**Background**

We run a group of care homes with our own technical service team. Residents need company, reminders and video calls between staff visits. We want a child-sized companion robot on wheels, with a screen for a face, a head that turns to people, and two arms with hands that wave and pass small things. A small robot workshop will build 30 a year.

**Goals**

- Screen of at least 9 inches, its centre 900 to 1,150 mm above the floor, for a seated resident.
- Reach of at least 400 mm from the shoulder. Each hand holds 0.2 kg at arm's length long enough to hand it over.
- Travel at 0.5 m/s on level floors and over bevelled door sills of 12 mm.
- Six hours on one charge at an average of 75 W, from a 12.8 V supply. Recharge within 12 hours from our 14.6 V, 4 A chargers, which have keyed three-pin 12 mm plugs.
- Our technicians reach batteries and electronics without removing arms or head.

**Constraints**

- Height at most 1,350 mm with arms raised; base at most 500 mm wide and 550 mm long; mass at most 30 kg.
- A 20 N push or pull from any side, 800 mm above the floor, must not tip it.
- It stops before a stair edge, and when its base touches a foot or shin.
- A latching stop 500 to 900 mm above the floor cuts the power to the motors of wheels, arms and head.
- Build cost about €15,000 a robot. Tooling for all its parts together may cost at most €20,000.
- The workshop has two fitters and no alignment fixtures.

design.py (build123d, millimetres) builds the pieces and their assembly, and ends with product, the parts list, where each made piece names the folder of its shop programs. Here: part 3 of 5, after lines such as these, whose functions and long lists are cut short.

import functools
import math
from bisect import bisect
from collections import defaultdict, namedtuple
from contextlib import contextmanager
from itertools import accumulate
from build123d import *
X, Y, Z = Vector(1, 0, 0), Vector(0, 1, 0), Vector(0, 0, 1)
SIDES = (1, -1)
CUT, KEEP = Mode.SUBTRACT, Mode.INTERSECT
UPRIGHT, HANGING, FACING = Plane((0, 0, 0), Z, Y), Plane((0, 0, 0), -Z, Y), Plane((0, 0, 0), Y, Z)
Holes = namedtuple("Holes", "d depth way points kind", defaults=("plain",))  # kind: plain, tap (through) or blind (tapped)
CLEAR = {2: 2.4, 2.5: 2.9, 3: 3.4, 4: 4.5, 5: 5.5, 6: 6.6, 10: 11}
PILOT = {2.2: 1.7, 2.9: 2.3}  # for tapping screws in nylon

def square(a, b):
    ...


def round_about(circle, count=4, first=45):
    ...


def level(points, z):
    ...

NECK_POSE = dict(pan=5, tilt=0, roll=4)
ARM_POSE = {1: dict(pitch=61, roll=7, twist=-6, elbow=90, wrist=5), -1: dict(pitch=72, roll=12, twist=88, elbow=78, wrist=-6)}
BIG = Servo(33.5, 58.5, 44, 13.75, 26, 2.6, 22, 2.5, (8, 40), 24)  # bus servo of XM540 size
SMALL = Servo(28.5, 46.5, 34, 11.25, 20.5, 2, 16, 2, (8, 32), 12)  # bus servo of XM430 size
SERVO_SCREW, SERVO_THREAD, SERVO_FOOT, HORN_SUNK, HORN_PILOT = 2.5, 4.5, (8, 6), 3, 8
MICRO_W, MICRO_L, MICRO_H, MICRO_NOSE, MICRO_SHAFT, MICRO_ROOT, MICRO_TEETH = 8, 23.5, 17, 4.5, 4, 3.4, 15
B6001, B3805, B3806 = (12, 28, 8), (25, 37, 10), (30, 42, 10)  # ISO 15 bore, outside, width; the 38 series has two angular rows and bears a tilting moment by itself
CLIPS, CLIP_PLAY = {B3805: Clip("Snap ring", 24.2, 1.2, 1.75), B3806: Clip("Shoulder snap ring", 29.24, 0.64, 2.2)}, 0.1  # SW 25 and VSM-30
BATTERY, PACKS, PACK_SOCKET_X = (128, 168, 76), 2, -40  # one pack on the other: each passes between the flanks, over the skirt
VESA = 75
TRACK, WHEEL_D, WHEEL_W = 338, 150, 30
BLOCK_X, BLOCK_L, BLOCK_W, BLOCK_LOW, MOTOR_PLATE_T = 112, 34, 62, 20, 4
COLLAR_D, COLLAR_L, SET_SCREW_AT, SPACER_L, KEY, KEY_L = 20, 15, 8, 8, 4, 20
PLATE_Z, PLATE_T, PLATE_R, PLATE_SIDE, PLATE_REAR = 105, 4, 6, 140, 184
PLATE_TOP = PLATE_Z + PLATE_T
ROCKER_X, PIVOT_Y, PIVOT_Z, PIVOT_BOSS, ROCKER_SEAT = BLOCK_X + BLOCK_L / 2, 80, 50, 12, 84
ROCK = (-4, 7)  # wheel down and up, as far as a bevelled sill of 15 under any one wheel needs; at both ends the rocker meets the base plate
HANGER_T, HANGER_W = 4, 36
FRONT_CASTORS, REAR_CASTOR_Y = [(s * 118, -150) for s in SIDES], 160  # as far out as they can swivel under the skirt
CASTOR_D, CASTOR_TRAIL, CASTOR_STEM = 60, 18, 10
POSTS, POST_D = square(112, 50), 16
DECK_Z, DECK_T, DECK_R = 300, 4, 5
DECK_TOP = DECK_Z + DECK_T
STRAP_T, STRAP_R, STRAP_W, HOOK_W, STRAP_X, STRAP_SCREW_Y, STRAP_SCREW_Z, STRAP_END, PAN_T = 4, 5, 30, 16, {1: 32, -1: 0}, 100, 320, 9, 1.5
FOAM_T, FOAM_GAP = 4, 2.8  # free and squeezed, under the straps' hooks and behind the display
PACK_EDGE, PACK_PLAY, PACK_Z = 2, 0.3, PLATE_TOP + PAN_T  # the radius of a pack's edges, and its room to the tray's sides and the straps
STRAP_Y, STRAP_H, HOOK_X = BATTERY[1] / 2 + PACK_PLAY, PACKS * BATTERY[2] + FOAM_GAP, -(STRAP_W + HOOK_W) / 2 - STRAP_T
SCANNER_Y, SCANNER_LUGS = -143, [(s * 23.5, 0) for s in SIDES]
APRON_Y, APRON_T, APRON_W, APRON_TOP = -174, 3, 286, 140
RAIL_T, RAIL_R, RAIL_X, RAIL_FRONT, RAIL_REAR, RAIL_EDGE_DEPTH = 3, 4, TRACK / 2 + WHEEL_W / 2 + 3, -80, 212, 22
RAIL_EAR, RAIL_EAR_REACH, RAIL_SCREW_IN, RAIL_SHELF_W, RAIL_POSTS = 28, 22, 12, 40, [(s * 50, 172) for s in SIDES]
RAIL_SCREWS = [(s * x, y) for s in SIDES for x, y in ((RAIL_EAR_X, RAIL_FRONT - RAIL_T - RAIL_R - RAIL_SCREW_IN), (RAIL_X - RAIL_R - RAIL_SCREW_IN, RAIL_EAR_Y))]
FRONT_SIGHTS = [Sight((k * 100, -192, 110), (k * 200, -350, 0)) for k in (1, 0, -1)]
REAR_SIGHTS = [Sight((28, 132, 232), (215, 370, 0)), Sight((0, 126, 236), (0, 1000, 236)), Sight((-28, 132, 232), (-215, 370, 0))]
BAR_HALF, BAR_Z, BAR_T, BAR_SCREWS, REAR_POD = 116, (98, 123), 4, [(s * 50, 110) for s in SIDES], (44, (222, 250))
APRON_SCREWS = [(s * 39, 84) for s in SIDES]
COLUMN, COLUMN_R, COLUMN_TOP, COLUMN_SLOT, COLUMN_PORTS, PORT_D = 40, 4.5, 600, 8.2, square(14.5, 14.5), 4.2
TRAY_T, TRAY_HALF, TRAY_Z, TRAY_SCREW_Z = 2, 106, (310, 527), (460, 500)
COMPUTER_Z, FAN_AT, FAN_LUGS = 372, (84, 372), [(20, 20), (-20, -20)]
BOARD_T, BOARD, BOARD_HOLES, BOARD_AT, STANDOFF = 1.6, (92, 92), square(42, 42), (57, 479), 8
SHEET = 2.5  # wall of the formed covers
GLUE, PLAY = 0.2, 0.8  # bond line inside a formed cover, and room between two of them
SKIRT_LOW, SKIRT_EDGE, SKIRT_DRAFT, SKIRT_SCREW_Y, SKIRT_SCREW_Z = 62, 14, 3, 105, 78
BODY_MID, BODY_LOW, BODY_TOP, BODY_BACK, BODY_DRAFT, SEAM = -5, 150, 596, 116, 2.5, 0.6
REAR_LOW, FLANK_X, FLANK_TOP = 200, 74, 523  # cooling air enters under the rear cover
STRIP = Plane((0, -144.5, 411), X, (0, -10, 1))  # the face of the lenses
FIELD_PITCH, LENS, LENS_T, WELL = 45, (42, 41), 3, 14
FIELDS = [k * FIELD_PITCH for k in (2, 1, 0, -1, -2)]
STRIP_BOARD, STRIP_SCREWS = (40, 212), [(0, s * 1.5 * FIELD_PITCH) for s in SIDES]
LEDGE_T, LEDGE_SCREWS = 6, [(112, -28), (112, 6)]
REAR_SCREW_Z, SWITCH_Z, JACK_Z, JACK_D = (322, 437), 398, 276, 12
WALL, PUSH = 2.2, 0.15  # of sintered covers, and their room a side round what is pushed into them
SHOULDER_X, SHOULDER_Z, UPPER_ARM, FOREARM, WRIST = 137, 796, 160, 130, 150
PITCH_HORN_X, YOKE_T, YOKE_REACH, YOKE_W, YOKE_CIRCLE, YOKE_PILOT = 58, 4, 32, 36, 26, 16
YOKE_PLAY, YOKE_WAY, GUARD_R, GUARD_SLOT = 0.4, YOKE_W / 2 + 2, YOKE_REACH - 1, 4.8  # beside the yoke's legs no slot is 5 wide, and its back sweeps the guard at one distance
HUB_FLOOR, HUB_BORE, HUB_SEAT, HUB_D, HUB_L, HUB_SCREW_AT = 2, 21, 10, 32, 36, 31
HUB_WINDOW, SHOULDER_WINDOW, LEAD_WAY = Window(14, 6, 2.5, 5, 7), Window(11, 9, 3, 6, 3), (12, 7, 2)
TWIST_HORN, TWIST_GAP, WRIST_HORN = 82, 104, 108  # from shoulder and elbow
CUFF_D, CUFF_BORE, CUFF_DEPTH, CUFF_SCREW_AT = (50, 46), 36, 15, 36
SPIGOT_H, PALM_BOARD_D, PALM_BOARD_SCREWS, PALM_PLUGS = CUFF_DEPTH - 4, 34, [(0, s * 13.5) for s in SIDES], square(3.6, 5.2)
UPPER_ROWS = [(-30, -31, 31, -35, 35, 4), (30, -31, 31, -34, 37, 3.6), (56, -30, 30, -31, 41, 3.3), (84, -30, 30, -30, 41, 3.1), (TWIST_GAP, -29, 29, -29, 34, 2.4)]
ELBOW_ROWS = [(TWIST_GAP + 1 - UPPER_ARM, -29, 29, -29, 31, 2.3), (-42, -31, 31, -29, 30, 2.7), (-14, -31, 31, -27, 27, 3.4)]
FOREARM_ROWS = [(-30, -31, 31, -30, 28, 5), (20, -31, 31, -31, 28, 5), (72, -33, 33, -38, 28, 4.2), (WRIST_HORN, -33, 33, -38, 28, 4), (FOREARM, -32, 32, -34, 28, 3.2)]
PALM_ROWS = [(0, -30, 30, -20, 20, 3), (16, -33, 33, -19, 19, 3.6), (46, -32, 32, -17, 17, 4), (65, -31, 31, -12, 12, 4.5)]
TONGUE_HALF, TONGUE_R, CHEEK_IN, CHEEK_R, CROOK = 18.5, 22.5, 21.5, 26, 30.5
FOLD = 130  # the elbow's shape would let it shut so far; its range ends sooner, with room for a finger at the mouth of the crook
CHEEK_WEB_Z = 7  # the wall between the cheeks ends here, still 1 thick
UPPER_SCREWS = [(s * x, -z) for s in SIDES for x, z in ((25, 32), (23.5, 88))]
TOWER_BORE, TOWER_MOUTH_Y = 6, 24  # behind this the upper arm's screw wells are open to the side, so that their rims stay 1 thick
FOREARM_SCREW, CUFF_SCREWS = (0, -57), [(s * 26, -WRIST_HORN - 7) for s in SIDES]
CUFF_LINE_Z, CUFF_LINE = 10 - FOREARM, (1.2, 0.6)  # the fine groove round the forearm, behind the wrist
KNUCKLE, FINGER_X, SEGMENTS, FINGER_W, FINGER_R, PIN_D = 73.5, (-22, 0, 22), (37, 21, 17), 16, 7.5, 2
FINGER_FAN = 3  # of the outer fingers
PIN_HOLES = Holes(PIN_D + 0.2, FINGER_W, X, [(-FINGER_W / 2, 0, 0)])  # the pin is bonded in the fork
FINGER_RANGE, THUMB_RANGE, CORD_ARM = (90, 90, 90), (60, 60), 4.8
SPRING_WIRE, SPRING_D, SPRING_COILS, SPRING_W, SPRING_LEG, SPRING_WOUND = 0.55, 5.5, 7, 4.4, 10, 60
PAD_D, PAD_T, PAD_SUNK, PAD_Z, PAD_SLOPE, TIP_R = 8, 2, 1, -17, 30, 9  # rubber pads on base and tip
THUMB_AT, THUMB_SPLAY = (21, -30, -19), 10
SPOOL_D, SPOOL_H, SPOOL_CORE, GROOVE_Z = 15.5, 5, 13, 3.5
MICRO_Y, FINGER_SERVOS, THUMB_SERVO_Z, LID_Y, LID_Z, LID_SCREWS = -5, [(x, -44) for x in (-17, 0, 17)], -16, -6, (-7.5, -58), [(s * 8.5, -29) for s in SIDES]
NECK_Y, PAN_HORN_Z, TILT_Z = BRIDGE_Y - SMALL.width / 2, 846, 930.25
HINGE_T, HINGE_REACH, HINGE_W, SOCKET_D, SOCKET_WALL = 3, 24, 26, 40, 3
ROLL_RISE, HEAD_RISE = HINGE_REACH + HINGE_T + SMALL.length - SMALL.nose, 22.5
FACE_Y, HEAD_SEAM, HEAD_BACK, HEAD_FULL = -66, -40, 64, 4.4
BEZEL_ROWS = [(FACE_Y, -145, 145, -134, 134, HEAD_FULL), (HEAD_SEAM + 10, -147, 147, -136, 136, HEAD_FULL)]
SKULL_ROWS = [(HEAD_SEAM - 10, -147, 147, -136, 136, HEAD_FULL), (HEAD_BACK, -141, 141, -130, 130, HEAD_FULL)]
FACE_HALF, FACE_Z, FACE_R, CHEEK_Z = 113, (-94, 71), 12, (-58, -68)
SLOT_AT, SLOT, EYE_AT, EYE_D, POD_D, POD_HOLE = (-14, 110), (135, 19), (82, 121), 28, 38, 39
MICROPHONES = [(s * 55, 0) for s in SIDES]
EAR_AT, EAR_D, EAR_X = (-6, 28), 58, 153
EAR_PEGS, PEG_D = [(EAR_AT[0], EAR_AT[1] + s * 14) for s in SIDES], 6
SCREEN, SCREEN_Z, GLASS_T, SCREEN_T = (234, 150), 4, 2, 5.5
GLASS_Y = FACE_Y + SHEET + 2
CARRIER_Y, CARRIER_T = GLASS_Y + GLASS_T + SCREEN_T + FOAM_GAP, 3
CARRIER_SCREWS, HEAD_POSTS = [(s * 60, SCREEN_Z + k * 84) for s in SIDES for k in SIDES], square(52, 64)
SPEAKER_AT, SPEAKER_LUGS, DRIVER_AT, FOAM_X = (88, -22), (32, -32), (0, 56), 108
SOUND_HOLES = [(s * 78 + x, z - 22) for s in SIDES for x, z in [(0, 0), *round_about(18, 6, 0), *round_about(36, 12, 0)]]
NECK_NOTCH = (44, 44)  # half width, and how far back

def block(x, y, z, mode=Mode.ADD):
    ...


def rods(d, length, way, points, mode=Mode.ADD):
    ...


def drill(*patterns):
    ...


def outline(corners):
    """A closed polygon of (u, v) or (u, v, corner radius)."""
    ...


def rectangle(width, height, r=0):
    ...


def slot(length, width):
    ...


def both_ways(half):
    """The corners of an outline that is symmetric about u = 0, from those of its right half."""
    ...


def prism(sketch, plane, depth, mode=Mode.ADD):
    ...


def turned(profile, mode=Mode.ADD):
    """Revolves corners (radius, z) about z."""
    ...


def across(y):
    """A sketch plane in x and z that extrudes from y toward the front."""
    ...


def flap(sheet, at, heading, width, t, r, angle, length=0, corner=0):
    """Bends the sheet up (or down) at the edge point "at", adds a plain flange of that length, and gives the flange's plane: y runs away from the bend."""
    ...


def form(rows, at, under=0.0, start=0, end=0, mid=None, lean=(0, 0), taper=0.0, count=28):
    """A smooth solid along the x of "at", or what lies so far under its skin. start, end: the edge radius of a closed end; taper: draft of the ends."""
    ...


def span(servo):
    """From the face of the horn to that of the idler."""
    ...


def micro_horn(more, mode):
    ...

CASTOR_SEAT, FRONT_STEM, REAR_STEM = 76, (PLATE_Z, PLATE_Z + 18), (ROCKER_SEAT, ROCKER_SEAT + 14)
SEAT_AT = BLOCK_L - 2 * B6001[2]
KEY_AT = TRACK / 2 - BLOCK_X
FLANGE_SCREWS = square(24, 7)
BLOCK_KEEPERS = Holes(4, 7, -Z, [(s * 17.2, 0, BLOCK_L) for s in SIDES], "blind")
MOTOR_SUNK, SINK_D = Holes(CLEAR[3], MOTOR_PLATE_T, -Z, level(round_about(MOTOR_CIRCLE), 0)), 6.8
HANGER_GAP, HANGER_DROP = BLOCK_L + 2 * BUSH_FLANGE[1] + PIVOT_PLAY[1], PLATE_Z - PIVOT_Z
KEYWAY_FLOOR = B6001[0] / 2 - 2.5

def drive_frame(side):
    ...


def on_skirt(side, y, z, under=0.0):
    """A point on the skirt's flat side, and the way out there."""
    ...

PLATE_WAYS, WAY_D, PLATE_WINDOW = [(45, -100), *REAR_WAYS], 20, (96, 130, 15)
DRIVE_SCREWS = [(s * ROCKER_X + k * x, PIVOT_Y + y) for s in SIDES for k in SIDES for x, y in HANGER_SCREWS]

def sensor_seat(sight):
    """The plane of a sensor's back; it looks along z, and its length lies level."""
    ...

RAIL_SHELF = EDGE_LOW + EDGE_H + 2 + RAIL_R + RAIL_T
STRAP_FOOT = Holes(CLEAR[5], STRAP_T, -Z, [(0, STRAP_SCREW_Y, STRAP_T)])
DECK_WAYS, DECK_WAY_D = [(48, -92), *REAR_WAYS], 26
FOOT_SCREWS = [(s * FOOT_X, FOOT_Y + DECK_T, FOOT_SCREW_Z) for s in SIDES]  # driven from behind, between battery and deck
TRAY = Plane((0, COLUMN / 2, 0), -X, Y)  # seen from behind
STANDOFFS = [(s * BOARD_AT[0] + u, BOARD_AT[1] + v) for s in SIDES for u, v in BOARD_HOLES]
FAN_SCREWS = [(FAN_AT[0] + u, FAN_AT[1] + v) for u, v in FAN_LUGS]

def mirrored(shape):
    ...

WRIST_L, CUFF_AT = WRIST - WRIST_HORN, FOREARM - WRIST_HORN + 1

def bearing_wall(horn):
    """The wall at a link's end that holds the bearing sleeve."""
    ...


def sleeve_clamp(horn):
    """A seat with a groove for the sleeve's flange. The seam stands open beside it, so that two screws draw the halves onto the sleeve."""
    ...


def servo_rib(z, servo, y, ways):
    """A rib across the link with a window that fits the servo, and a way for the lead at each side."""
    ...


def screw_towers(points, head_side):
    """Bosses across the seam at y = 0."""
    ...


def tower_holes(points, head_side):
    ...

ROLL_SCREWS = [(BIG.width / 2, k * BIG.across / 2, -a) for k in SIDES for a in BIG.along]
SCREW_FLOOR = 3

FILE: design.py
@functools.cache
def upper_arm():
    """Both halves of the left upper arm, still in one."""
    skin = lambda under: form(UPPER_ROWS, HANGING, under, 16, 3)
    with BuildPart() as inside:
        bearing_wall(TWIST_HORN)
        servo_rib(-BIG.along[1], BIG, (-BIG.height / 2, BIG.height / 2), 0)
        for z in (TWIST_HORN - 30, TWIST_HORN - 6):
            servo_rib(-z, SMALL, (-SMALL.nose, SMALL.length - SMALL.nose), 0)
        screw_towers(UPPER_SCREWS, 1)
        rods(8.5, 20, X, ROLL_SCREWS)
    with BuildPart() as room:
        add(skin(WALL))
        add(inside.part, mode=CUT)
    with BuildPart() as part:
        add(skin(0))
        add(room.part, mode=CUT)
        sleeve_clamp(TWIST_HORN)
        half = span(BIG) / 2 + YOKE_T + YOKE_PLAY
        prism(outline([(-40, -YOKE_WAY), (-8, -YOKE_WAY), (YOKE_WAY, 8), (YOKE_WAY, 40), (-40, 40)]), across(half), 2 * half, CUT)  # the guard and the yoke's legs fill this
        tower_holes(UPPER_SCREWS, 1)
        for x, z in UPPER_SCREWS:
            block((x, math.copysign(40, x)), (TOWER_MOUTH_Y, 50), (z - TOWER_BORE / 2, z + TOWER_BORE / 2), CUT)
        drill(Holes(CLEAR[SERVO_SCREW], 20, X, ROLL_SCREWS), Holes(5.2, 20, X, [(x + SCREW_FLOOR, y, z) for x, y, z in ROLL_SCREWS]))
    return part.part


GUARD_SCREWS = [(-BIG.width / 2, k * BIG.across / 2, -BIG.along[0]) for k in SIDES]


def make_shoulder_guard():
    """Shuts the shell between the yoke's legs. It is round about the roll axis, so that no gap opens or closes as the arm is raised."""
    half, end, side = span(BIG) / 2 - YOKE_PLAY, YOKE_WAY - 0.3, -BIG.width / 2

    def section(under):
        r = GUARD_R - under
        return outline([(-r, -end), (-r, r, r - 0.1), (end / 2, r, 30), (end, r - 3), (end, BIG.nose + PUSH), (side, BIG.nose + PUSH), (side, -end)])

    with BuildPart() as room:
        prism(section(WALL), across(BIG.height / 2 - 1.5), BIG.height - 3)
        rods(8.5, 20, -X, GUARD_SCREWS, CUT)
    with BuildPart() as part:
        prism(section(0), across(half), 2 * half)
        fillet([e for e in part.faces().filter_by(Axis.Y).edges() if e.center().X < 1 - GUARD_R or e.center().Z > GUARD_R - 2 or e.geom_type == GeomType.CIRCLE], 3.5)
        add(room.part, mode=CUT)
        block((-40, GUARD_SLOT), (-GUARD_SLOT / 2, GUARD_SLOT / 2), (-GUARD_SLOT, 40), CUT)  # the arm's lead runs here, its cores bunched in their sleeve
        drill(Holes(CLEAR[SERVO_SCREW], 20, -X, GUARD_SCREWS), Holes(4.9, 20, -X, [(x - SCREW_FLOOR, y, z) for x, y, z in GUARD_SCREWS]))
    return part.part


def half_of(whole, toward):
    with BuildPart() as part:
        add(whole)
        block((-100, 100), (0, toward * 100), (-200, 100), KEEP)
    return part.part


@functools.cache
def make_left_upper_front():
    return half_of(upper_arm(), -1)


@functools.cache
def make_left_upper_rear():
    return half_of(upper_arm(), 1)


def make_right_upper_front():
    return mirrored(make_left_upper_front())


def make_right_upper_rear():
    return mirrored(make_left_upper_rear())


def crook(offset, y):
    """z on the forearm's slope that lies so far off the upper arm's axis when the elbow is shut."""
    shut = math.radians(180 - FOLD)
    return (y * math.cos(shut) - offset) / math.sin(shut)


def forearm_side(less):
    """The forearm from the side: round at the elbow, and scooped where it folds against the upper arm."""
    with BuildSketch(mode=Mode.PRIVATE) as sketch:
        r, waist = CHEEK_R - less, less - 21
        add(outline([(-r, 0), (waist, crook(CROOK + less, waist)), (-50, crook(CROOK + less, -50)), (-50, -140), (40, -140), (40, -24), (r, 0)]))
        Circle(r)
    return sketch.sketch


ELBOW_SCREWS = [(k * SMALL.across / 2, a) for k, a in zip(SIDES, SMALL.along)]
LEAD_EXIT = -Z.rotate(Axis.X, -FOLD / 2)
COLLAR_Z, COLLAR_FLOOR = UPPER_ARM - TWIST_HORN - HUB_SCREW_AT, 3.5


def elbow_body(under):
    half = TONGUE_HALF - min(under, 1.4)
    with BuildPart(mode=Mode.PRIVATE) as part:
        add(form(ELBOW_ROWS, HANGING, under, 3))
        with BuildSketch(Plane.YZ):  # room for the forearm's cheeks
            add(forearm_side(-1.2 - under), rotation=-FOLD)
            with Locations((0, under)):
                Rectangle(90, 2 * TONGUE_R)
        extrude(amount=40, both=True, mode=CUT)
        with BuildSketch(Plane.YZ):
            with Locations((0, 14 + under / 2)):
                RectangleRounded(2 * (TONGUE_R - under), 2 * TONGUE_R + 28 - under, TONGUE_R - under - 0.01)
            with Locations((0, 36 - under / 2)):
                Rectangle(2 * (TONGUE_R - under), 34 - under)
        extrude(amount=half, both=True)
    return part.part


@functools.cache
def elbow():
    with BuildPart() as room:
        add(elbow_body(WALL))
        rods(HUB_D + 6, 20, Z, [(0, 0, COLLAR_Z - 5)], CUT)
        for s in SIDES:
            rods(8.5, 20, Y * s, [(x, s * SMALL.width / 2, z) for x, z in ELBOW_SCREWS], CUT)
            rods(9, 20, Y * s, [(0, s * HUB_D / 2, COLLAR_Z)], CUT)
    with BuildPart() as part:
        add(elbow_body(0))
        add(room.part, mode=CUT)
        drill(Holes(HUB_D + 0.05, 25, Z, [(0, 0, COLLAR_Z - 6)]), Holes(SMALL.horn + 1.5, 40, X, [(-20, 0, 0)]))
        prism(rectangle(*LEAD_WAY), Plane((0, 0, 0), X, LEAD_EXIT).offset(TONGUE_R - 5), 8, CUT)  # the forearm's lead
        for s in SIDES:
            drill(Holes(CLEAR[SERVO_SCREW], 20, Y * s, [(x, s * SMALL.width / 2, z) for x, z in ELBOW_SCREWS]), Holes(5.2, 20, Y * s, [(x, s * (SMALL.width / 2 + SCREW_FLOOR), z) for x, z in ELBOW_SCREWS]),
                  Holes(CLEAR[3], 20, Y * s, [(0, s * (HUB_D / 2 - 1), COLLAR_Z)]), Holes(6.2, 20, Y * s, [(0, s * (HUB_D / 2 + COLLAR_FLOOR), COLLAR_Z)]))
    return part.part


def make_elbow_front():
    return half_of(elbow(), -1)


def make_elbow_rear():
    return half_of(elbow(), 1)


CHEEK_FLOOR, FOREARM_LID_Z = 4, -62


@functools.cache
def forearm():
    """Shell and cover of the forearm, still in one."""
    def body(under):
        with BuildPart(mode=Mode.PRIVATE) as solid:
            add(form(FOREARM_ROWS, HANGING, under, end=6))
            prism(forearm_side(under), Plane.YZ.offset(-40), 80, KEEP)
        return solid.part

    def fork(more):
        return outline([(-50, 40), (TONGUE_R + 1.5, 40), (TONGUE_R + 1.5, -30 - more), (8, crook(CROOK + more, 8)), (-50, crook(CROOK + more, -50))])

    with BuildPart() as inside:
        bearing_wall(WRIST_HORN)
        for z in (WRIST_HORN - 29, WRIST_HORN - 7):
            servo_rib(-z, SMALL, (SMALL.nose - SMALL.length, SMALL.nose), -8)
        screw_towers([FOREARM_SCREW], 1)
        screw_towers(CUFF_SCREWS, -1)
        prism(outline([(y, crook(CROOK + more, y)) for more, ys in ((-1, (2, -50)), (WALL, (-50, 2))) for y in ys]), Plane.YZ.offset(-CHEEK_IN - WALL), 2 * (CHEEK_IN + WALL))
    with BuildPart() as room:
        add(body(WALL))
        add(inside.part, mode=CUT)
    with BuildPart() as line:
        block((-50, 50), (-50, 50), (CUFF_LINE_Z - CUFF_LINE[0] / 2, CUFF_LINE_Z + CUFF_LINE[0] / 2))
        add(form(FOREARM_ROWS, HANGING, CUFF_LINE[1], end=6), mode=CUT)
    with BuildPart() as part:
        add(body(0))
        add(line.part, mode=CUT)
        add(room.part, mode=CUT)
        prism(fork(0.3), Plane.YZ.offset(-CHEEK_IN), 2 * CHEEK_IN, CUT)
        block((-CHEEK_IN, CHEEK_IN), (0, 40), (CHEEK_WEB_Z, 40), CUT)
        for s in SIDES:
            rods(SMALL.horn + 3, 10.5, X * s, [(s * span(SMALL) / 2, 0, 0)])
            block((s * TONGUE_HALF, s * CHEEK_IN), (TONGUE_R, 40), (-18, 5), CUT)
            drill(Holes(CLEAR[SMALL.screw], 20, X * s, [(s * span(SMALL) / 2, y, z) for y, z in round_about(SMALL.circle)]),
                  Holes(4.4, 20, X * s, [(s * (span(SMALL) / 2 + CHEEK_FLOOR), y, z) for y, z in round_about(SMALL.circle)]))
        half, back = SMALL.width / 2 + PUSH, SMALL.proud + SMALL.height - WRIST_HORN
        block((-half, half), (SMALL.nose - SMALL.length - PUSH, -20), (back + PUSH, back - 2), CUT)  # clears the wrist servo's corner
        sleeve_clamp(WRIST_HORN)
        tower_holes([FOREARM_SCREW], 1)
        tower_holes(CUFF_SCREWS, -1)
    return part.part


def forearm_lid(more):
    with BuildPart(mode=Mode.PRIVATE) as part:
        block((-50, 50), (-60, 0), (-150, FOREARM_LID_Z + more))
        block((-CHEEK_IN - more + 0.4, CHEEK_IN + more - 0.4), (-60, 0), (-100, -32))
    return part.part


def make_forearm_shell():
    with BuildPart() as part:
        add(forearm())
        add(forearm_lid(0.3), mode=CUT)
    return part.part


def make_forearm_cover():
    with BuildPart() as part:
        add(forearm())
        add(forearm_lid(0), mode=KEEP)
    return part.part


# ---------------------------------------------------------------- hands; a finger segment hangs from its own pin
KNUCKLE_GAP, TONGUE_W, CORD_WAY, SPRING_ROOM = 8, 9, 1.5, SPRING_W + 0.5
PIVOT_R = CORD_ARM - 0.7
TIP_INWARD = Y.rotate(Axis.X, PAD_SLOPE)
PAD_SEATS = {"Finger base": Plane((0, PAD_SUNK - FINGER_R, PAD_Z), X, Y), "Finger tip": Plane(Vector(0, TIP_R - FINGER_R, TIP_R - SEGMENTS[2]) - TIP_INWARD * (TIP_R - PAD_SUNK), X, TIP_INWARD)}


def finger_tongue():
    """The tongue that a segment turns on, around that pin. Its step stops the segment straight; the cord passes its rim, and the spring lies in its slot."""
    with BuildPart(mode=Mode.PRIVATE) as part:
        with BuildSketch(Plane.YZ):
            add(outline([(-PIVOT_R, 0), (PIVOT_R, 0), (PIVOT_R, 0.05), (FINGER_R - 0.3, 0.05), (FINGER_R - 0.3, KNUCKLE_GAP + 2), (-PIVOT_R, KNUCKLE_GAP + 2)]))
            Circle(PIVOT_R)
            Circle(PIN_D / 2 + 0.15, mode=CUT)
        extrude(amount=TONGUE_W / 2, both=True)
        with BuildSketch(Plane.YZ):
            Circle(SPRING_D / 2 + SPRING_WIRE)
            with Locations((0, -PIVOT_R)):
                Rectangle(3 * PIVOT_R, 2 * PIVOT_R)
        extrude(amount=SPRING_ROOM / 2, both=True, mode=CUT)
    return part.part


def digit_ways(frame, depth):
    """From a pin along z: the cord's hole, and the slot whose back wall the spring's leg bears on."""
    plane = Plane(frame)
    drill(Holes(CORD_WAY, abs(depth), plane.z_dir * math.copysign(1, depth), [plane.from_local_coords((0, -CORD_ARM - 0.1, 0))]))
    prism(Pos(0, (SPRING_D + SPRING_WIRE - CORD_WAY) / 2) * rectangle(SPRING_ROOM, CORD_WAY), plane, depth, CUT)


def segment(length, tip, pad=None):
    end = -length if tip else KNUCKLE_GAP - length
    side = [(-FINGER_R, FINGER_R, FINGER_R - 0.1), (FINGER_R, FINGER_R, FINGER_R - 0.1)]
    side += [(FINGER_R, end, 5), (-FINGER_R, end, TIP_R)] if tip else [(FINGER_R, end), (0, end), (-FINGER_R, end + 1.6)]
    with BuildPart() as part:
        prism(outline(side), Plane.YZ.offset(-FINGER_W / 2), FINGER_W)
        flanks = [e for f in part.faces().filter_by(Axis.X) for e in f.edges() if tip or e.center().Z > end + 1]
        fillet(flanks, 3.5)
        with BuildSketch(Plane.YZ):  # the fork's slot
            add(outline([(-10, 10), (10, 10), (10, 0), (0, 0), (0, -CORD_ARM - 0.9), (-10, -CORD_ARM - 2.6)]))
            Circle(CORD_ARM + 0.9)
        extrude(amount=TONGUE_W / 2 + 0.3, both=True, mode=CUT)
        if not tip:
            add(Pos(0, 0, -length) * finger_tongue())
        drill(PIN_HOLES)
        digit_ways(Location(), 6 * tip - length)
        if pad:
            drill(Holes(PAD_D + 0.4, 5, -pad.z_dir, [pad.origin]))
        if tip:
            drill(Holes(3.5, 4.5, pad.z_dir, [pad.origin]))  # the cord is knotted under the pad
    return part.part


def make_finger_base():
    return segment(SEGMENTS[0], False, PAD_SEATS["Finger base"])


def make_finger_middle():
    return segment(SEGMENTS[1], False)


def make_finger_tip():
    return segment(SEGMENTS[2], True, PAD_SEATS["Finger tip"])


def make_spool():
    r, core = SPOOL_D / 2, SPOOL_CORE / 2
    with BuildPart() as part:  # the cord comes up through the hole and is clamped under the screw, which sets its length
        turned([(0, 0), (r, 0), (r, GROOVE_Z - 0.6), (core, GROOVE_Z - 0.4), (core, GROOVE_Z + 0.4), (r, GROOVE_Z + 0.6), (r, SPOOL_H), (0, SPOOL_H)])
        micro_horn(0.1, CUT)  # it sits on the servo's horn, whose arms carry the torque
        drill(Holes(CLEAR[2], SPOOL_H, Z, [(0, 0, 0)]), Holes(CORD_WAY, SPOOL_H, Z, [(0, 0.4 - core, 0)]))
    return part.part


def finger_frame(x):
    return Pos(x, 0, -KNUCKLE) * Rot(0, -FINGER_FAN * x / FINGER_X[-1], 0)


def thumb_frame(side):
    x, y, z = THUMB_AT
    return Pos(side * x, y, z) * Rot(0, 0, side * THUMB_SPLAY) * Rot(-90, 0, 0) * Rot(0, 0, 180)

@functools.cache
def palm_form(under):
    return form(PALM_ROWS, HANGING, under, 7, 4)


def palm_lid(more):
    with BuildPart(mode=Mode.PRIVATE) as part:
        block((-50, 50), (-60, LID_Y), (LID_Z[1] - more, LID_Z[0] + more))
    return part.part


def make_palm():
    floor, pocket = MICRO_Y + MICRO_H, MICRO_W / 2 + PUSH
    with BuildPart() as cradle:  # pockets for the four servos
        block((-23, 23), (0, 25), (THUMB_SERVO_Z - 6, -50.5))
        block((-MICRO_L / 2 - 2, MICRO_L / 2 + 2), (0, 25), (THUMB_SERVO_Z + 6, THUMB_SERVO_Z - 7))
        rods(6, 10, Y, [(x, LID_Y, z) for x, z in LID_SCREWS])
        for x, z in FINGER_SERVOS:
            block((x - pocket, x + pocket), (-10, floor), (z - MICRO_NOSE - PUSH, z + MICRO_L - MICRO_NOSE + PUSH), CUT)
        block((-MICRO_L / 2 - PUSH, MICRO_L / 2 + PUSH), (-10, floor), (THUMB_SERVO_Z - pocket, THUMB_SERVO_Z + pocket), CUT)
    with BuildPart() as room:
        add(palm_form(WALL))
        add(cradle.part, mode=CUT)
    with BuildPart() as part:
        add(palm_form(0))
        add(room.part, mode=CUT)
        add(palm_lid(0.3), mode=CUT)
        spigot = CUFF_BORE / 2 - 0.2
        turned([(10, -1), (spigot, -1), (spigot, SPIGOT_H - 0.8), (spigot - 0.8, SPIGOT_H), (10, SPIGOT_H)])
        for x in FINGER_X:
            add(finger_frame(x) * finger_tongue())
            digit_ways(finger_frame(x), 13)
        drill(Holes(16, 4, -Z, [(0, 0, 0.5)]), Holes(PILOT[2.2], 6.5, -Z, level(PALM_BOARD_SCREWS, SPIGOT_H)), Holes(PILOT[2.2], 9, Y, [(x, LID_Y, z) for x, z in LID_SCREWS]),
              *(Holes(PILOT[2.9], 9, X * -s, [(s * CUFF_BORE / 2, 0, WRIST_L - CUFF_SCREW_AT)]) for s in SIDES))
    return part.part


LID_FLOOR = 4


@functools.cache
def make_left_palm_cover():
    thumb = thumb_frame(1)
    with BuildPart() as ball:  # the ball of the thumb
        with BuildSketch(Plane.XY.offset(KNUCKLE_GAP)):
            RectangleRounded(FINGER_W + 1, 2 * FINGER_R + 1, 4)
        with BuildSketch(Plane.XY.offset(KNUCKLE_GAP + 16)):
            RectangleRounded(FINGER_W + 6, 2 * FINGER_R + 9, 9)
        loft()
        add(finger_tongue())
    pads = [(x, MICRO_Y - 0.05, z) for x, z in [*((x, z + 15) for x, z in FINGER_SERVOS), (-7, THUMB_SERVO_Z)]]
    with BuildPart() as room:
        add(palm_form(WALL))
        rods(7, 20, -Y, [(x, LID_Y, z) for x, z in LID_SCREWS], CUT)
        rods(4, 20, -Y, pads, CUT)  # they hold the servos down
    with BuildPart() as part:
        add(palm_form(0))
        add(thumb * ball.part)
        add(room.part, mode=CUT)
        add(palm_lid(0), mode=KEEP)
        rods(4, 3, -Y, pads)
        digit_ways(thumb, 24)
        drill(Holes(CLEAR[2], 20, -Y, [(x, LID_Y, z) for x, z in LID_SCREWS]), Holes(4.8, 20, -Y, [(x, LID_Y - LID_FLOOR, z) for x, z in LID_SCREWS]))
    return part.part


def make_right_palm_cover():
    return mirrored(make_left_palm_cover())


# ---------------------------------------------------------------- neck and head
TILT_RISE = TILT_Z - PAN_HORN_Z
TILT_SCREWS = [(k * SMALL.across / 2, TILT_RISE - a) for k, a in zip(SIDES, SMALL.along)]


def make_neck_socket():
    low, seat, half = HUB_SCREW_AT - 4.5, TILT_RISE - SMALL.length + SMALL.nose, SMALL.width / 2
    with BuildPart() as part:  # its z runs up from the pan servo's horn
        turned([(HUB_D / 2 + 0.7, low), (SOCKET_D / 2, low), (SOCKET_D / 2, seat, 2), (0, seat), (0, seat - 3), (HUB_BORE / 2, seat - 3), (HUB_BORE / 2, HUB_L), (HUB_D / 2 + 0.2, HUB_L), (HUB_D / 2 + 0.2, low + 0.5)])
        for s in SIDES:
            prism(outline(both_ways([(9, seat - 4), (12, seat + 6), (12, TILT_RISE - 3, 4)])), across(s * half), -s * SOCKET_WALL)
            drill(Holes(CLEAR[SERVO_SCREW], 6, Y * s, [(x, s * half, z) for x, z in TILT_SCREWS]), Holes(CLEAR[3], 6, X * s, [(s * (HUB_D / 2 - 1), 0, HUB_SCREW_AT)]),
                  Holes(6.5, 3, X * s, [(s * (HUB_D / 2 + COLLAR_FLOOR), 0, HUB_SCREW_AT)]))
            block((-4.5, 4.5), (s * (half - 1), s * 25), (TILT_RISE - sum(SMALL.along) / 2 - 6, TILT_RISE - sum(SMALL.along) / 2 + 6), CUT)
        prism(rectangle(*LEAD_WAY), Plane((0, 4, HUB_L + 5), X, Y), 20, CUT)
    return part.part


@functools.cache
def bezel_form(under):
    return form(BEZEL_ROWS, FACING, under, start=16, count=48)


@functools.cache
def skull_form(under):
    return form(SKULL_ROWS, FACING, under, end=38, count=48)


def face_outline(more=0.0):
    return outline(both_ways([(FACE_HALF + more, FACE_Z[0] - more, 24 + more), (FACE_HALF + more, FACE_Z[1] + more, FACE_R + more)]))


def slot_outline(more=0.0):
    return Pos(*SLOT_AT) * slot(SLOT[0] + 2 * more, SLOT[1] + 2 * more)


def make_bezel():
    with BuildPart() as part:
        add(bezel_form(0))
        block((-200, 200), (HEAD_SEAM - SEAM / 2, 0), (-200, 200), CUT)
        add(bezel_form(SHEET), mode=CUT)
        for opening in (face_outline(), slot_outline()):
            prism(opening, across(FACE_Y + 12), 20, CUT)
        drill(Holes(POD_HOLE, 40, Y, [(EYE_AT[0], FACE_Y - 1, EYE_AT[1])]))
    return part.part


SKULL_HOLES = [Holes(d, 8, -Y, [(x, HEAD_BACK + 1, z) for x, z in points]) for d, points in ((CLEAR[3], HEAD_POSTS), (4, SOUND_HOLES))]
EAR_HOLES = [Holes(PEG_D, 14, X * -s, [(s * EAR_X, y, z) for y, z in EAR_PEGS]) for s in SIDES]


def neck_notch():
    return outline(both_ways([(NECK_NOTCH[0], HEAD_SEAM - 15), (NECK_NOTCH[0], NECK_NOTCH[1], 20)]))


def make_skull():
    with BuildPart() as part:  # the head's rear cover
        add(skull_form(0))
        block((-200, 200), (HEAD_SEAM + SEAM / 2, -100), (-200, 200), CUT)
        add(skull_form(SHEET), mode=CUT)
        prism(neck_notch(), Plane.XY.offset(-150), 50, CUT)
        drill(*SKULL_HOLES, *EAR_HOLES)
    return part.part


@functools.cache
def make_left_ear():
    with BuildPart() as part:
        with BuildSketch(Plane((0, *EAR_AT), X, Y)):
            with BuildLine():
                rim = Polyline((EAR_X, 0), (EAR_X - 16, 0), (EAR_X - 16, EAR_D / 2), (EAR_X - 6, EAR_D / 2))
                Spline(rim @ 1, (EAR_X - 1.5, EAR_D / 3), rim @ 0, tangents=((1, -0.4), (0, -1)))
            make_face()
        revolve(axis=Axis((0, *EAR_AT), X))
        add(skull_form(-PLAY / 2), mode=CUT)
        rods(PEG_D - GLUE, 10, -X, [(EAR_X - 3, y, z) for y, z in EAR_PEGS])
    return part.part


def make_right_ear():
    return mirrored(make_left_ear())


def screen_frame(upper):
    """Half of the frame behind the bezel: it seats glass and screen, and its bosses take the carrier."""
    s, inner = 1 if upper else -1, FACE_Y + SHEET
    screws = [(x, CARRIER_Y, z) for x, z in CARRIER_SCREWS if (z - SCREEN_Z) * s > 0]
    half, edge = SCREEN[0] / 2 + 0.3, SCREEN_Z + s * (SCREEN[1] / 2 + 0.3)
    with BuildPart(mode=Mode.PRIVATE) as part:
        prism(outline(both_ways([(half + 6, SCREEN_Z + s * 0.3), (half + 6, edge + s * 6, 10), (half - 22, edge + s * (20 if upper else 30), 10)])), across(inner), inner - GLASS_Y)
        prism(outline(both_ways([(half + 2.5, SCREEN_Z + s * 0.3), (half + 2.5, edge + s * 2.5)])), across(GLASS_Y), -GLASS_T - SCREEN_T)
        block((-half, half), (GLASS_Y, 0), (SCREEN_Z - s, edge), CUT)
        rods(9, CARRIER_Y - GLASS_Y, -Y, screws)
        drill(Holes(PILOT[2.9], 9.5, -Y, screws))
    return part.part


POD_END = HEAD_SEAM - 1


def make_brow():
    with BuildPart() as pod:  # of the video camera
        rods(POD_D, POD_END - FACE_Y, Y, [(EYE_AT[0], FACE_Y, EYE_AT[1])])
        fillet(pod.edges().filter_by(GeomType.CIRCLE), 3)
    with BuildPart() as part:
        add(screen_frame(True))
        prism(face_outline(0.5), across(GLASS_Y), 10, CUT)
        prism(slot_outline(2), across(GLASS_Y + 9), 9)  # holds the depth camera
        block((SLOT_AT[0] - 50, SLOT_AT[0] + 50), (GLASS_Y - 2, GLASS_Y + 3), (FACE_Z[1] + 22, SLOT_AT[1] - SLOT[1] / 2 - 0.6))
        prism(slot_outline(PUSH - 2.5), across(GLASS_Y + 12), 12, CUT)
        add(pod.part)
        block((EYE_AT[0] - 12, EYE_AT[0] + 8), (GLASS_Y - 2, GLASS_Y + 3), (FACE_Z[1] + 20, EYE_AT[1] - 14))
        drill(Holes(EYE_D + 2 * PUSH, 17, Y, [(EYE_AT[0], FACE_Y, EYE_AT[1])]), Holes(7, 30, Y, [(EYE_AT[0], FACE_Y, EYE_AT[1] - 8)]))
    return part.part


def make_cheeks():
    with BuildPart() as mask:  # fills the foot of the opening, below the eyes
        with BuildSketch(across(GLASS_Y)):
            with BuildLine():
                top = Spline((FACE_HALF + 1, CHEEK_Z[0]), (60, CHEEK_Z[1]), (0, CHEEK_Z[1] + 2), (-60, CHEEK_Z[1]), (-FACE_HALF - 1, CHEEK_Z[0]))
                Polyline(top @ 1, (-FACE_HALF - 1, FACE_Z[0] - 1), (FACE_HALF + 1, FACE_Z[0] - 1), top @ 0)
            make_face()
            add(face_outline(-0.7), mode=KEEP)
        extrude(amount=10)
        with BuildSketch(Plane.XY.offset(FACE_Z[0] - 1)):
            with BuildLine():
                bulge = ThreePointArc((-FACE_HALF, FACE_Y + 2), (0, FACE_Y - 1.5), (FACE_HALF, FACE_Y + 2))
                Polyline(bulge @ 1, (FACE_HALF, GLASS_Y), (-FACE_HALF, GLASS_Y), bulge @ 0)
            make_face()
        extrude(amount=50, mode=KEEP)
    with BuildPart() as nose:
        with BuildSketch(Plane((0, FACE_Y, 0), X, -Y)):
            with BuildLine():
                side = Spline((0, CHEEK_Z[0] + 2), (4.5, CHEEK_Z[0] - 3), (12.5, FACE_Z[0] + 14), (0, FACE_Z[0] + 1), tangents=((1, 0), (-1, 0)))
                Line(side @ 1, side @ 0)
            make_face()
        revolve(axis=Axis((0, FACE_Y, 0), Z))
        block((-20, 20), (GLASS_Y - 0.5, 0), (-120, 0), CUT)
    with BuildPart() as part:
        add(screen_frame(False))
        prism(face_outline(0.5), across(GLASS_Y), 10, CUT)
        block((-FACE_HALF - 2, FACE_HALF + 2), (FACE_Y + SHEET, GLASS_Y), (FACE_Z[0] + 8, CHEEK_Z[1] - 1))
        block((-FACE_HALF + 12, FACE_HALF - 12), (FACE_Y + SHEET, GLASS_Y), (FACE_Z[0] - 2, FACE_Z[0] + 9))
        add(mask.part)
        add(nose.part)
    return part.part


def make_face_glass():
    with BuildPart() as part:
        with BuildSketch():
            RectangleRounded(*SCREEN, 2)
        extrude(amount=GLASS_T)
    return part.part


def make_sensor_window():
    with BuildPart() as part:
        prism(slot(SLOT[0] - 1.2, SLOT[1] - 1.2), Plane.XY, LENS_T)
        drill(Holes(2.5, LENS_T, Z, level(MICROPHONES, 0)))
    return part.part


def make_foam_strip():
    with BuildPart() as part:  # drawn free: the carrier squeezes it by 30%
        block((-5, 5), (-60, 60), (0, FOAM_T))
    return part.part


CARRIER = Plane((0, CARRIER_Y, 0), -X, Y)  # seen from behind
TONGUE_Z = HINGE_REACH + HINGE_T - HEAD_RISE
CARRIER_TAPS = [Holes(3, CARRIER_T, -Y, [(s * SPEAKER_AT[0], CARRIER_Y + CARRIER_T, SPEAKER_AT[1] + z) for s in SIDES for z in SPEAKER_LUGS], "tap"),
                Holes(SERVO_SCREW, CARRIER_T, Z, level(square(*SERVO_FOOT[::-1]), TONGUE_Z), "tap")]


def make_head_carrier():
    root, reach = TONGUE_Z + 2 * CARRIER_T, 16 - CARRIER_Y - 2 * CARRIER_T
    with BuildPart() as part:
        with BuildSketch(CARRIER):
            add(outline(both_ways([(70, SCREEN_Z - 91, 6), (116, -66, 6), (116, 74, 6), (70, SCREEN_Z + 91, 6)])))
            add(outline(both_ways([(21, root - reach - 9, 3), (21, root + 4, 1.4), (18, root + 4, 1.4), (18, root)])), mode=CUT)
            with Locations(DRIVER_AT):
                RectangleRounded(70, 46, 4, mode=CUT)
            for s in SIDES:
                with Locations((s * 46, -26)):  # a full band is left across the tongue's root, which carries the head
                    RectangleRounded(34, 56, 8, mode=CUT)
                with Locations((s * 85, 44)):
                    RectangleRounded(28, 40, 8, mode=CUT)
            with Locations(*CARRIER_SCREWS, *HEAD_POSTS):
                Circle(CLEAR[3] / 2, mode=CUT)
        extrude(amount=CARRIER_T)
        flap(CARRIER, (0, root), -90, 36, CARRIER_T, CARRIER_T, 90, reach, 4)
        drill(*CARRIER_TAPS)
    return part.part


# ---------------------------------------------------------------- assembly: each copy's place and body, in the order of fitting
PLACES, BODIES, FRAMES = defaultdict(list), defaultdict(list), {}
ORDER, JOINS, JOINTS, STOPS, SPRINGS, DRIVES, COUPLES, TOOLS, ROLLERS = ([] for _ in range(9))
BASE, HOME = "base", Location()
BENCH = [ORDER]
LARGE_DRIVE, SMALL_DRIVE = dict(rated=2.1, peak=10.6), dict(rated=0.8, peak=4.1)  # N m at 12 V; the servos' maker rates them at 20% of stall


def spot(frame, point=(0, 0, 0)):
    return Plane(frame).from_local_coords(point)


def heading(frame, way):
    return spot(frame, way) - spot(frame)


def seat(origin, axis, tail):
    """The place of a servo or hub whose horn faces along axis, with the case toward tail."""
    return Plane(origin, axis.cross(tail), axis).location


def named(piece, at, body):
    PLACES[piece].append(at)
    BODIES[body].append(name := f"{piece}-{len(PLACES[piece])}")
    return name


def put(names, way=None, travel=0, **route):
    BENCH[-1].append({"put": list(names), **({"from": way.normalized(), "travel": travel} if way else route)})
    return names


def fit(piece, at, body, way=None, travel=0, **route):
    return put([named(piece, at, body)], way, travel, **route)[0]


def fit_all(piece, places, body, way, travel):
    return put([named(piece, at, body) for at in places], way, travel)


def screws(piece, body, frame, points, way, travel=0):
    """Screws whose heads bear at these points, driven along way."""
    return fit_all(piece, [frame * Plane(p, z_dir=-way).location for p in points], body, heading(frame, -way), travel or float(piece.split("x")[-1]) + 6)


@contextmanager
def aside(name, way=None, travel=0, **route):
    BENCH.append([])
    yield
    steps = BENCH.pop()
    BENCH[-1].append({"group": name, "steps": steps})
    put(["@" + name], way, travel, **route)


def hinge(name, on, moves, frame, axis, limits=None, pose=0):
    JOINTS.append({"name": name, "type": "hinge", "on": on, "moves": moves, "at": spot(frame), "axis": heading(frame, axis), **({"range": [v - pose for v in limits]} if limits else {})})


def servo(kind, joint, case, horn, way=None, travel=0, speed=60):
    """case and horn: (place, body)."""
    pair = put([named(kind + " case", *case), named(kind + " horn", *horn)], way, travel)
    DRIVES.append({"joint": joint, "by": pair, **(LARGE_DRIVE if kind in ("Pitch servo", "Roll servo") else SMALL_DRIVE), "speed": speed})


def bearing(size, at, inner, outer, way, travel):
    return put([named(f"Inner ring {size}", at, inner), named(f"Outer ring {size}", at, outer)], way, travel)


def horn_screws(piece, body, frame, size, floor, idler=False):
    screws(piece, body, frame, level(round_about(size.circle), floor), -Z, 45 if floor == HUB_FLOOR and not idler else 0)
    if idler:
        screws(piece, body, frame, level(round_about(size.circle), -span(size) - floor), Z)


def hub_in_bearing(piece, at, seat_z, size, housing, moving, fixed, open_side=1):
    """Presses the bearing into its housing and the hub through it, and clips the hub behind it."""
    clip = CLIPS[size]
    inner, outer = bearing({B3805: 3805, B3806: 3806}[size], at * Pos(0, 0, seat_z), moving, fixed, heading(at, Z * open_side), 25)
    hub = fit(piece, at, moving, heading(at, Z), 35)
    ring = fit(clip.piece, at * Pos(0, 0, seat_z - clip.t - CLIP_PLAY / 2), moving, heading(at, -Z), 20)
    JOINS.extend([[outer, housing, "press"], [inner, hub, "press"], [ring, hub, "snap"]])


def hub_in_sleeve(piece, name, at, moving, fixed):
    """A twist hub with bearing and sleeve, screwed to the horn. The halves of the shell shut the sleeve in."""
    with aside(name, heading(at, Z), 15):
        sleeve = fit("Bearing sleeve", at * Pos(0, 0, HUB_SEAT), fixed)
        hub_in_bearing(piece, at, HUB_SEAT, B3805, sleeve, moving, fixed, -1)
    horn_screws("Cap screw M2x6", moving, at, SMALL, HUB_FLOOR)


def keepers(frame, points, body=BASE):
    """Washers whose rims keep an outer ring in."""
    fit_all("Washer M4", [frame * Pos(p) for p in points], body, heading(frame, Z), 10)
    screws("Button screw M4x6", body, frame, [(x, y, z + 0.8) for x, y, z in points], -Z)


def word(side):
    return "left" if side > 0 else "right"


def fit_castor(kind, k, at, carrier):
    fork, wheel, roller = f"castor {k}", f"castor wheel {k}", at * Pos(0, CASTOR_TRAIL, CASTOR_D / 2) * Rot(0, 90, 0)
    parts = put([named(kind + " stem", at, carrier), named(kind + " fork", at, fork), named(kind + " wheel", roller, wheel)], -Z, 90)
    ROLLERS.append([wheel, parts[-1]])
    hinge(fork, carrier, fork, at * Pos(0, 0, CASTOR_SEAT - 2), Z)
    hinge(wheel, fork, wheel, roller, Z)


def fit_drive(side, plate):
    frame, wheel, rocker = drive_frame(side), f"{word(side)} wheel", f"{word(side)} rocker"
    along, pivot = lambda z: frame * Pos(0, 0, z), Pos(side * ROCKER_X, PIVOT_Y, PIVOT_Z)
    out, FRAMES[rocker] = X * side, HOME
    hinge(rocker, BASE, rocker, pivot, -X, ROCK)
    JOINTS[-1]["holds_by"] = "load"
    with aside(f"{word(side)} drive", -Z, 110):
        housing = fit(rocker.capitalize(), frame, rocker)
        STOPS.extend({"joint": rocker, "at": end, "between": [housing, plate]} for end in ROCK)
        JOINS.extend([fit("Pivot bush", pivot * Plane(X * s * BLOCK_L / 2, z_dir=X * -s).location, rocker, X * s, 15), housing, "press"] for s in SIDES)
        fit("Pivot pin", pivot * Plane(X * -HANGER_GAP / 2, z_dir=X).location, BASE, -out, 45)
        for s in SIDES:
            fit("Hanger", pivot * Rot(0, 0, 90 - 90 * s), BASE, X * s, 30)
            screws("Cap screw M5x12", BASE, pivot, [X * s * (HANGER_GAP / 2 + HANGER_T)], X * -s)
        fit_castor("Rear castor", 3 + (side < 0), Pos(side * ROCKER_X, REAR_CASTOR_Y), rocker)
        rings = [bearing(6001, along(SEAT_AT + k * B6001[2]), wheel, rocker, out, 30) for k in (0, 1)]
        JOINS.extend([outer, housing, "press"] for _, outer in rings)
        keepers(frame, BLOCK_KEEPERS.points, rocker)
        axle = fit("Axle", frame, wheel, -out, 80)
        JOINS.extend([inner, axle, "press"] for inner, _ in rings)
        with aside(f"{word(side)} motor", -out, 30):
            motor = put([named("Gearmotor case", along(-MOTOR_PLATE_T), rocker), named("Gearmotor shaft", along(-MOTOR_PLATE_T), wheel)])
            fit("Motor plate", frame, rocker, out, 30)
            screws("Sunk screw M3x10", rocker, frame, MOTOR_SUNK.points, -Z)
        screws("Cap screw M4x12", rocker, frame, level(FLANGE_SCREWS, -MOTOR_PLATE_T), Z)
        screws("Set screw M4x6", wheel, frame, [(0, -9, SET_SCREW_AT)], Y, 25)
        fit("Wheel spacer", along(BLOCK_L), wheel, out, 45)
        fit("Key", frame * Plane((0, KEYWAY_FLOOR, KEY_AT), Z, Y).location, wheel, Z, 30)
        fit("Wheel", along(BLOCK_L + SPACER_L), wheel, out, 40)
        fit("Wheel washer", along(BLOCK_L + SPACER_L + WHEEL_W), wheel, out, 10)
        screws("Button screw M5x12", wheel, frame, [(0, 0, BLOCK_L + SPACER_L + WHEEL_W + 1.6)], -Z)
    screws("Button screw M5x8", BASE, HOME, level([p for p in DRIVE_SCREWS if p[0] * side > 0], PLATE_TOP), -Z)
    hinge(wheel, rocker, wheel, along(KEY_AT), Z * side)
    DRIVES.append({"joint": wheel, "by": motor, "rated": 2, "peak": 4, "speed": 450})


def fit_sensors(pod, sights):
    for at in map(sensor_seat, sights):
        JOINS.append([fit("Range sensor", at.location, BASE, at.z_dir, 15), pod, "glue"])


def fit_strap(side, **route):
    """side: 1 behind the battery, -1 in front."""
    at = Pos(STRAP_X[side], 0, PACK_Z) * Rot(0, 0, 90 - 90 * side)
    with aside("rear strap" if side > 0 else "front strap", **route):
        JOINS.append([fit("Battery strap", at, BASE), fit("Strap pad", at * Pos(HOOK_X, STRAP_Y - STRAP_R - 1 - HOOK_W / 2, STRAP_H - FOAM_T), BASE, -Z, 20), "glue"])
    fit("Button screw M5x10", at * Pos(STRAP_FOOT.points[0]), BASE, path=[Z * 100, Y * (140 * side)])


def fit_battery():
    """Through the opening of the rear cover: the packs pass over the skirt's rim, and slide under the front strap's hook."""
    for k in range(PACKS):
        low = PACK_Z + k * BATTERY[2]
        fit("Battery", Pos(0, 0, low), BASE, path=[Y * 25, Z * (REAR_LOW - low), Y * 280])
    fit_strap(1, turn={"at": (STRAP_X[1], STRAP_SCREW_Y + STRAP_END, PACK_Z), "axis": X, "angle": -20}, path=[Z * 90, Y * 140])
    screws("Button screw M5x10", BASE, HOME, [(STRAP_X[1], STRAP_Y + STRAP_T, STRAP_SCREW_Z)], -Y)


def fit_chassis():
    plate = fit("Base plate", Pos(0, 0, PLATE_Z), BASE)
    JOINS.extend([name, plate, "snap"] for name in fit_all("Plate grommet", [Pos(*at, PLATE_Z) for at in PLATE_WAYS], BASE, Z, 15))
    fit_all("Deck post", [Pos(*at, PLATE_TOP) for at in POSTS], BASE, Z, 40)
    screws("Cap screw M6x16", BASE, HOME, level(POSTS, PLATE_Z), Z)
    for k, at in enumerate(FRONT_CASTORS, 1):
        fit_castor("Front castor", k, Pos(*at), BASE)
    fit_all("Lock nut M10", [Pos(*at, PLATE_TOP) for at in FRONT_CASTORS], BASE, Z, 20)
    rails = []
    for side, at in zip(SIDES, RAIL_POSTS):
        fit_drive(side, plate)
        with aside(f"{word(side)} rail", -Z, 100):
            rails.append(fit(f"{word(side).title()} rail", HOME, BASE))
            fit("Rail post", Pos(*at, RAIL_SHELF), BASE, Z, 20)
            screws("Cap screw M6x16", BASE, HOME, level([at], RAIL_SHELF - RAIL_T), Z)
    screws("Button screw M5x8", BASE, HOME, level(RAIL_SCREWS, PLATE_Z - RAIL_T), Z)
    screws("Cap screw M6x16", BASE, HOME, level(RAIL_POSTS, PLATE_TOP), -Z)
    edge = fit("Rail edge", HOME, BASE, -Z, 60)
    JOINS.extend([edge, rail, "glue"] for rail in rails)
    with aside("apron", -Y, 70):
        apron = fit("Apron", HOME, BASE)
        JOINS.append([fit("Safety edge", HOME, BASE, -Y, 40), apron, "glue"])
        with aside("sensor bar", -Y, 40):
            fit_sensors(fit("Sensor bar", HOME, BASE), FRONT_SIGHTS)
        screws("Button screw M3x8", BASE, HOME, [(x, APRON_Y - APRON_T - BAR_T, z) for x, z in BAR_SCREWS], Y)
    screws("Button screw M5x8", BASE, HOME, [(x, APRON_Y - APRON_T, z) for x, z in APRON_SCREWS], Y)
    fit("Laser scanner", Pos(0, SCANNER_Y, PLATE_TOP), BASE, Z, 40)
    screws("Button screw M3x8", BASE, Pos(0, SCANNER_Y, PLATE_TOP), level(SCANNER_LUGS, 3), -Z)
    fit("Battery tray", Pos(0, 0, PLATE_TOP), BASE, Z, 200)
    fit_strap(-1, way=Z, travel=200)
    with aside("mast", Z, 40):
        deck = fit("Deck", Pos(0, 0, DECK_Z), BASE)
        JOINS.extend([name, deck, "snap"] for name in fit_all("Deck grommet", [Pos(*at, DECK_Z) for at in DECK_WAYS], BASE, Z, 15))
        fit("Column", Pos(0, 0, DECK_TOP), BASE, Z, 40)
        screws("Cap screw M5x16", BASE, HOME, level(COLUMN_PORTS, DECK_Z), Z)
    screws("Cap screw M6x16", BASE, HOME, level(POSTS, DECK_TOP), -Z)


def fit_electronics():
    tray = TRAY.location
    for z in TRAY_SCREW_Z:
        fit("Slot nut", tray * Pos(0, z, -4), BASE, Z, COLUMN_TOP - z + 15)
    with aside("electronics", Z, 300):
        sheet = fit("Tray", tray, BASE)
        JOINS.extend([name, sheet, "press"] for name in fit_all("Standoff", [tray * Pos(*at) for at in STANDOFFS], BASE, Y, 15))
        fit("Computer", tray * Pos(0, COMPUTER_Z, TRAY_T), BASE, Y, 30)
        screws("Button screw M4x8", BASE, tray, [(u, COMPUTER_Z + v, 0) for u, v in square(VESA / 2, VESA / 2)], Z)
        fit("Fan", tray * Pos(*FAN_AT, TRAY_T), BASE, Y, 30)
        screws("Cap screw M3x16", BASE, tray, level(FAN_SCREWS, TRAY_T + 10), -Z)
        fit_all("Nut M3", [tray * Pos(*at, -2.4) for at in FAN_SCREWS], BASE, -Y, 10)
        for piece, s in (("Power board", 1), ("Motor board", -1)):
            fit(piece, tray * Pos(s * BOARD_AT[0], BOARD_AT[1], STANDOFF), BASE, Y, 30)
        screws("Button screw M3x6", BASE, tray, level(STANDOFFS, STANDOFF + BOARD_T), -Z)
        fit("Cover post", tray * Pos(0, REAR_SCREW_Z[1], TRAY_T), BASE, Y, 30)
        screws("Button screw M4x8", BASE, tray, [(0, REAR_SCREW_Z[1], 0)], Z)
    screws("Button screw M5x12", BASE, tray, [(0, z, TRAY_T) for z in TRAY_SCREW_Z], -Z)


def fit_body():
    fit("Skirt", HOME, BASE, Z, 560)
    for s in SIDES:
        screws("Button screw M4x8", BASE, HOME, [on_skirt(s, k * SKIRT_SCREW_Y, SKIRT_SCREW_Z)[0] for k in SIDES], -on_skirt(s, 0, 0)[1])
    for s in SIDES:
        with aside(f"{word(s)} flank", Vector(s * 0.02, 0, 1), 460):
            JOINS.append([fit(f"{word(s).title()} flank", HOME, BASE), fit(f"{word(s).title()} ledge", HOME, BASE, X * -s, 90), "glue"])
        screws("Button screw M4x10", BASE, HOME, [(s * x, y, DECK_TOP + LEDGE_T) for x, y in LEDGE_SCREWS], -Z, 230)


def fit_covers():
    """Both go on last, and come off for service with the rest of the robot standing."""
    with aside("body front", -Y, 240):
        cover, strip = fit("Body front", HOME, BASE), STRIP.location
        with aside("light strip", Y, 170):
            surround = fit("Strip surround", HOME, BASE)
            for v in FIELDS:
                JOINS.append([fit("End lens" if v == FIELDS[-1] else "Strip lens", strip * Pos(0, v, -LENS_T), BASE, STRIP.z_dir, 20), surround, "glue"])
            fit("Strip board", strip * Pos(0, 0, -WELL - BOARD_T), BASE, -STRIP.z_dir, 40)
            screws("Tapping screw 2.2x6.5", BASE, strip, level(STRIP_SCREWS, -WELL - BOARD_T), Z)
        JOINS.extend([[surround, cover, "glue"], [fit("Bib", HOME, BASE, Y, 140), cover, "glue"]])
    screws("Tapping screw 2.9x13", BASE, HOME, FOOT_SCREWS, -Y)
    fit_battery()
    with aside("body rear", Y, 140):
        cover = fit("Body rear", HOME, BASE)
        panel = lambda z: Plane((0, BODY_BACK, z), X, Y).location
        with aside("sensor pod", Y, 20):
            fit_sensors(pod := fit("Sensor pod", HOME, BASE), REAR_SIGHTS)
        JOINS.append([pod, cover, "glue"])
        JOINS.append([fit("Main switch", panel(SWITCH_Z), BASE, Y, 25), cover, "snap"])
        fit("Charge socket", panel(JACK_Z), BASE, Y, 20)
        fit("Socket nut", panel(JACK_Z) * Pos(0, 0, -SHEET - 3), BASE, -Y, 20)
    screws("Button screw M4x8", BASE, HOME, [(0, BODY_BACK, z) for z in REAR_SCREW_Z], -Y)


def arm_frames(side):
    pose = ARM_POSE[side]
    shoulder = Pos(side * SHOULDER_X, 0, SHOULDER_Z) * Rot(-pose["pitch"], 0, 0)
    upper = shoulder * Rot(0, -side * pose["roll"], 0)
    link = upper * Rot(0, 0, -side * pose["twist"]) * Pos(0, 0, -UPPER_ARM)
    fore = link * Rot(-pose["elbow"], 0, 0)
    hand = fore * Rot(0, 0, -side * pose["wrist"]) * Pos(0, 0, -WRIST)
    return {f"{word(side)} {name}": frame for name, frame in zip(("shoulder", "upper arm", "elbow", "forearm", "hand"), (shoulder, upper, link, fore, hand))}


def neck_frames():
    pan = Pos(0, NECK_Y, PAN_HORN_Z) * Rot(0, 0, NECK_POSE["pan"])
    tilt = pan * Pos(0, 0, TILT_RISE) * Rot(NECK_POSE["tilt"], 0, 0)
    return {"neck": pan, "nape": tilt, "head": tilt * Pos(0, 0, ROLL_RISE) * Rot(0, -NECK_POSE["roll"], 0) * Pos(0, 0, HEAD_RISE)}


def pitch_hub(side):
    return FRAMES[f"{word(side)} shoulder"] * seat((side * (PITCH_HORN_X - SHOULDER_X), 0, 0), X * side, Y * -side)
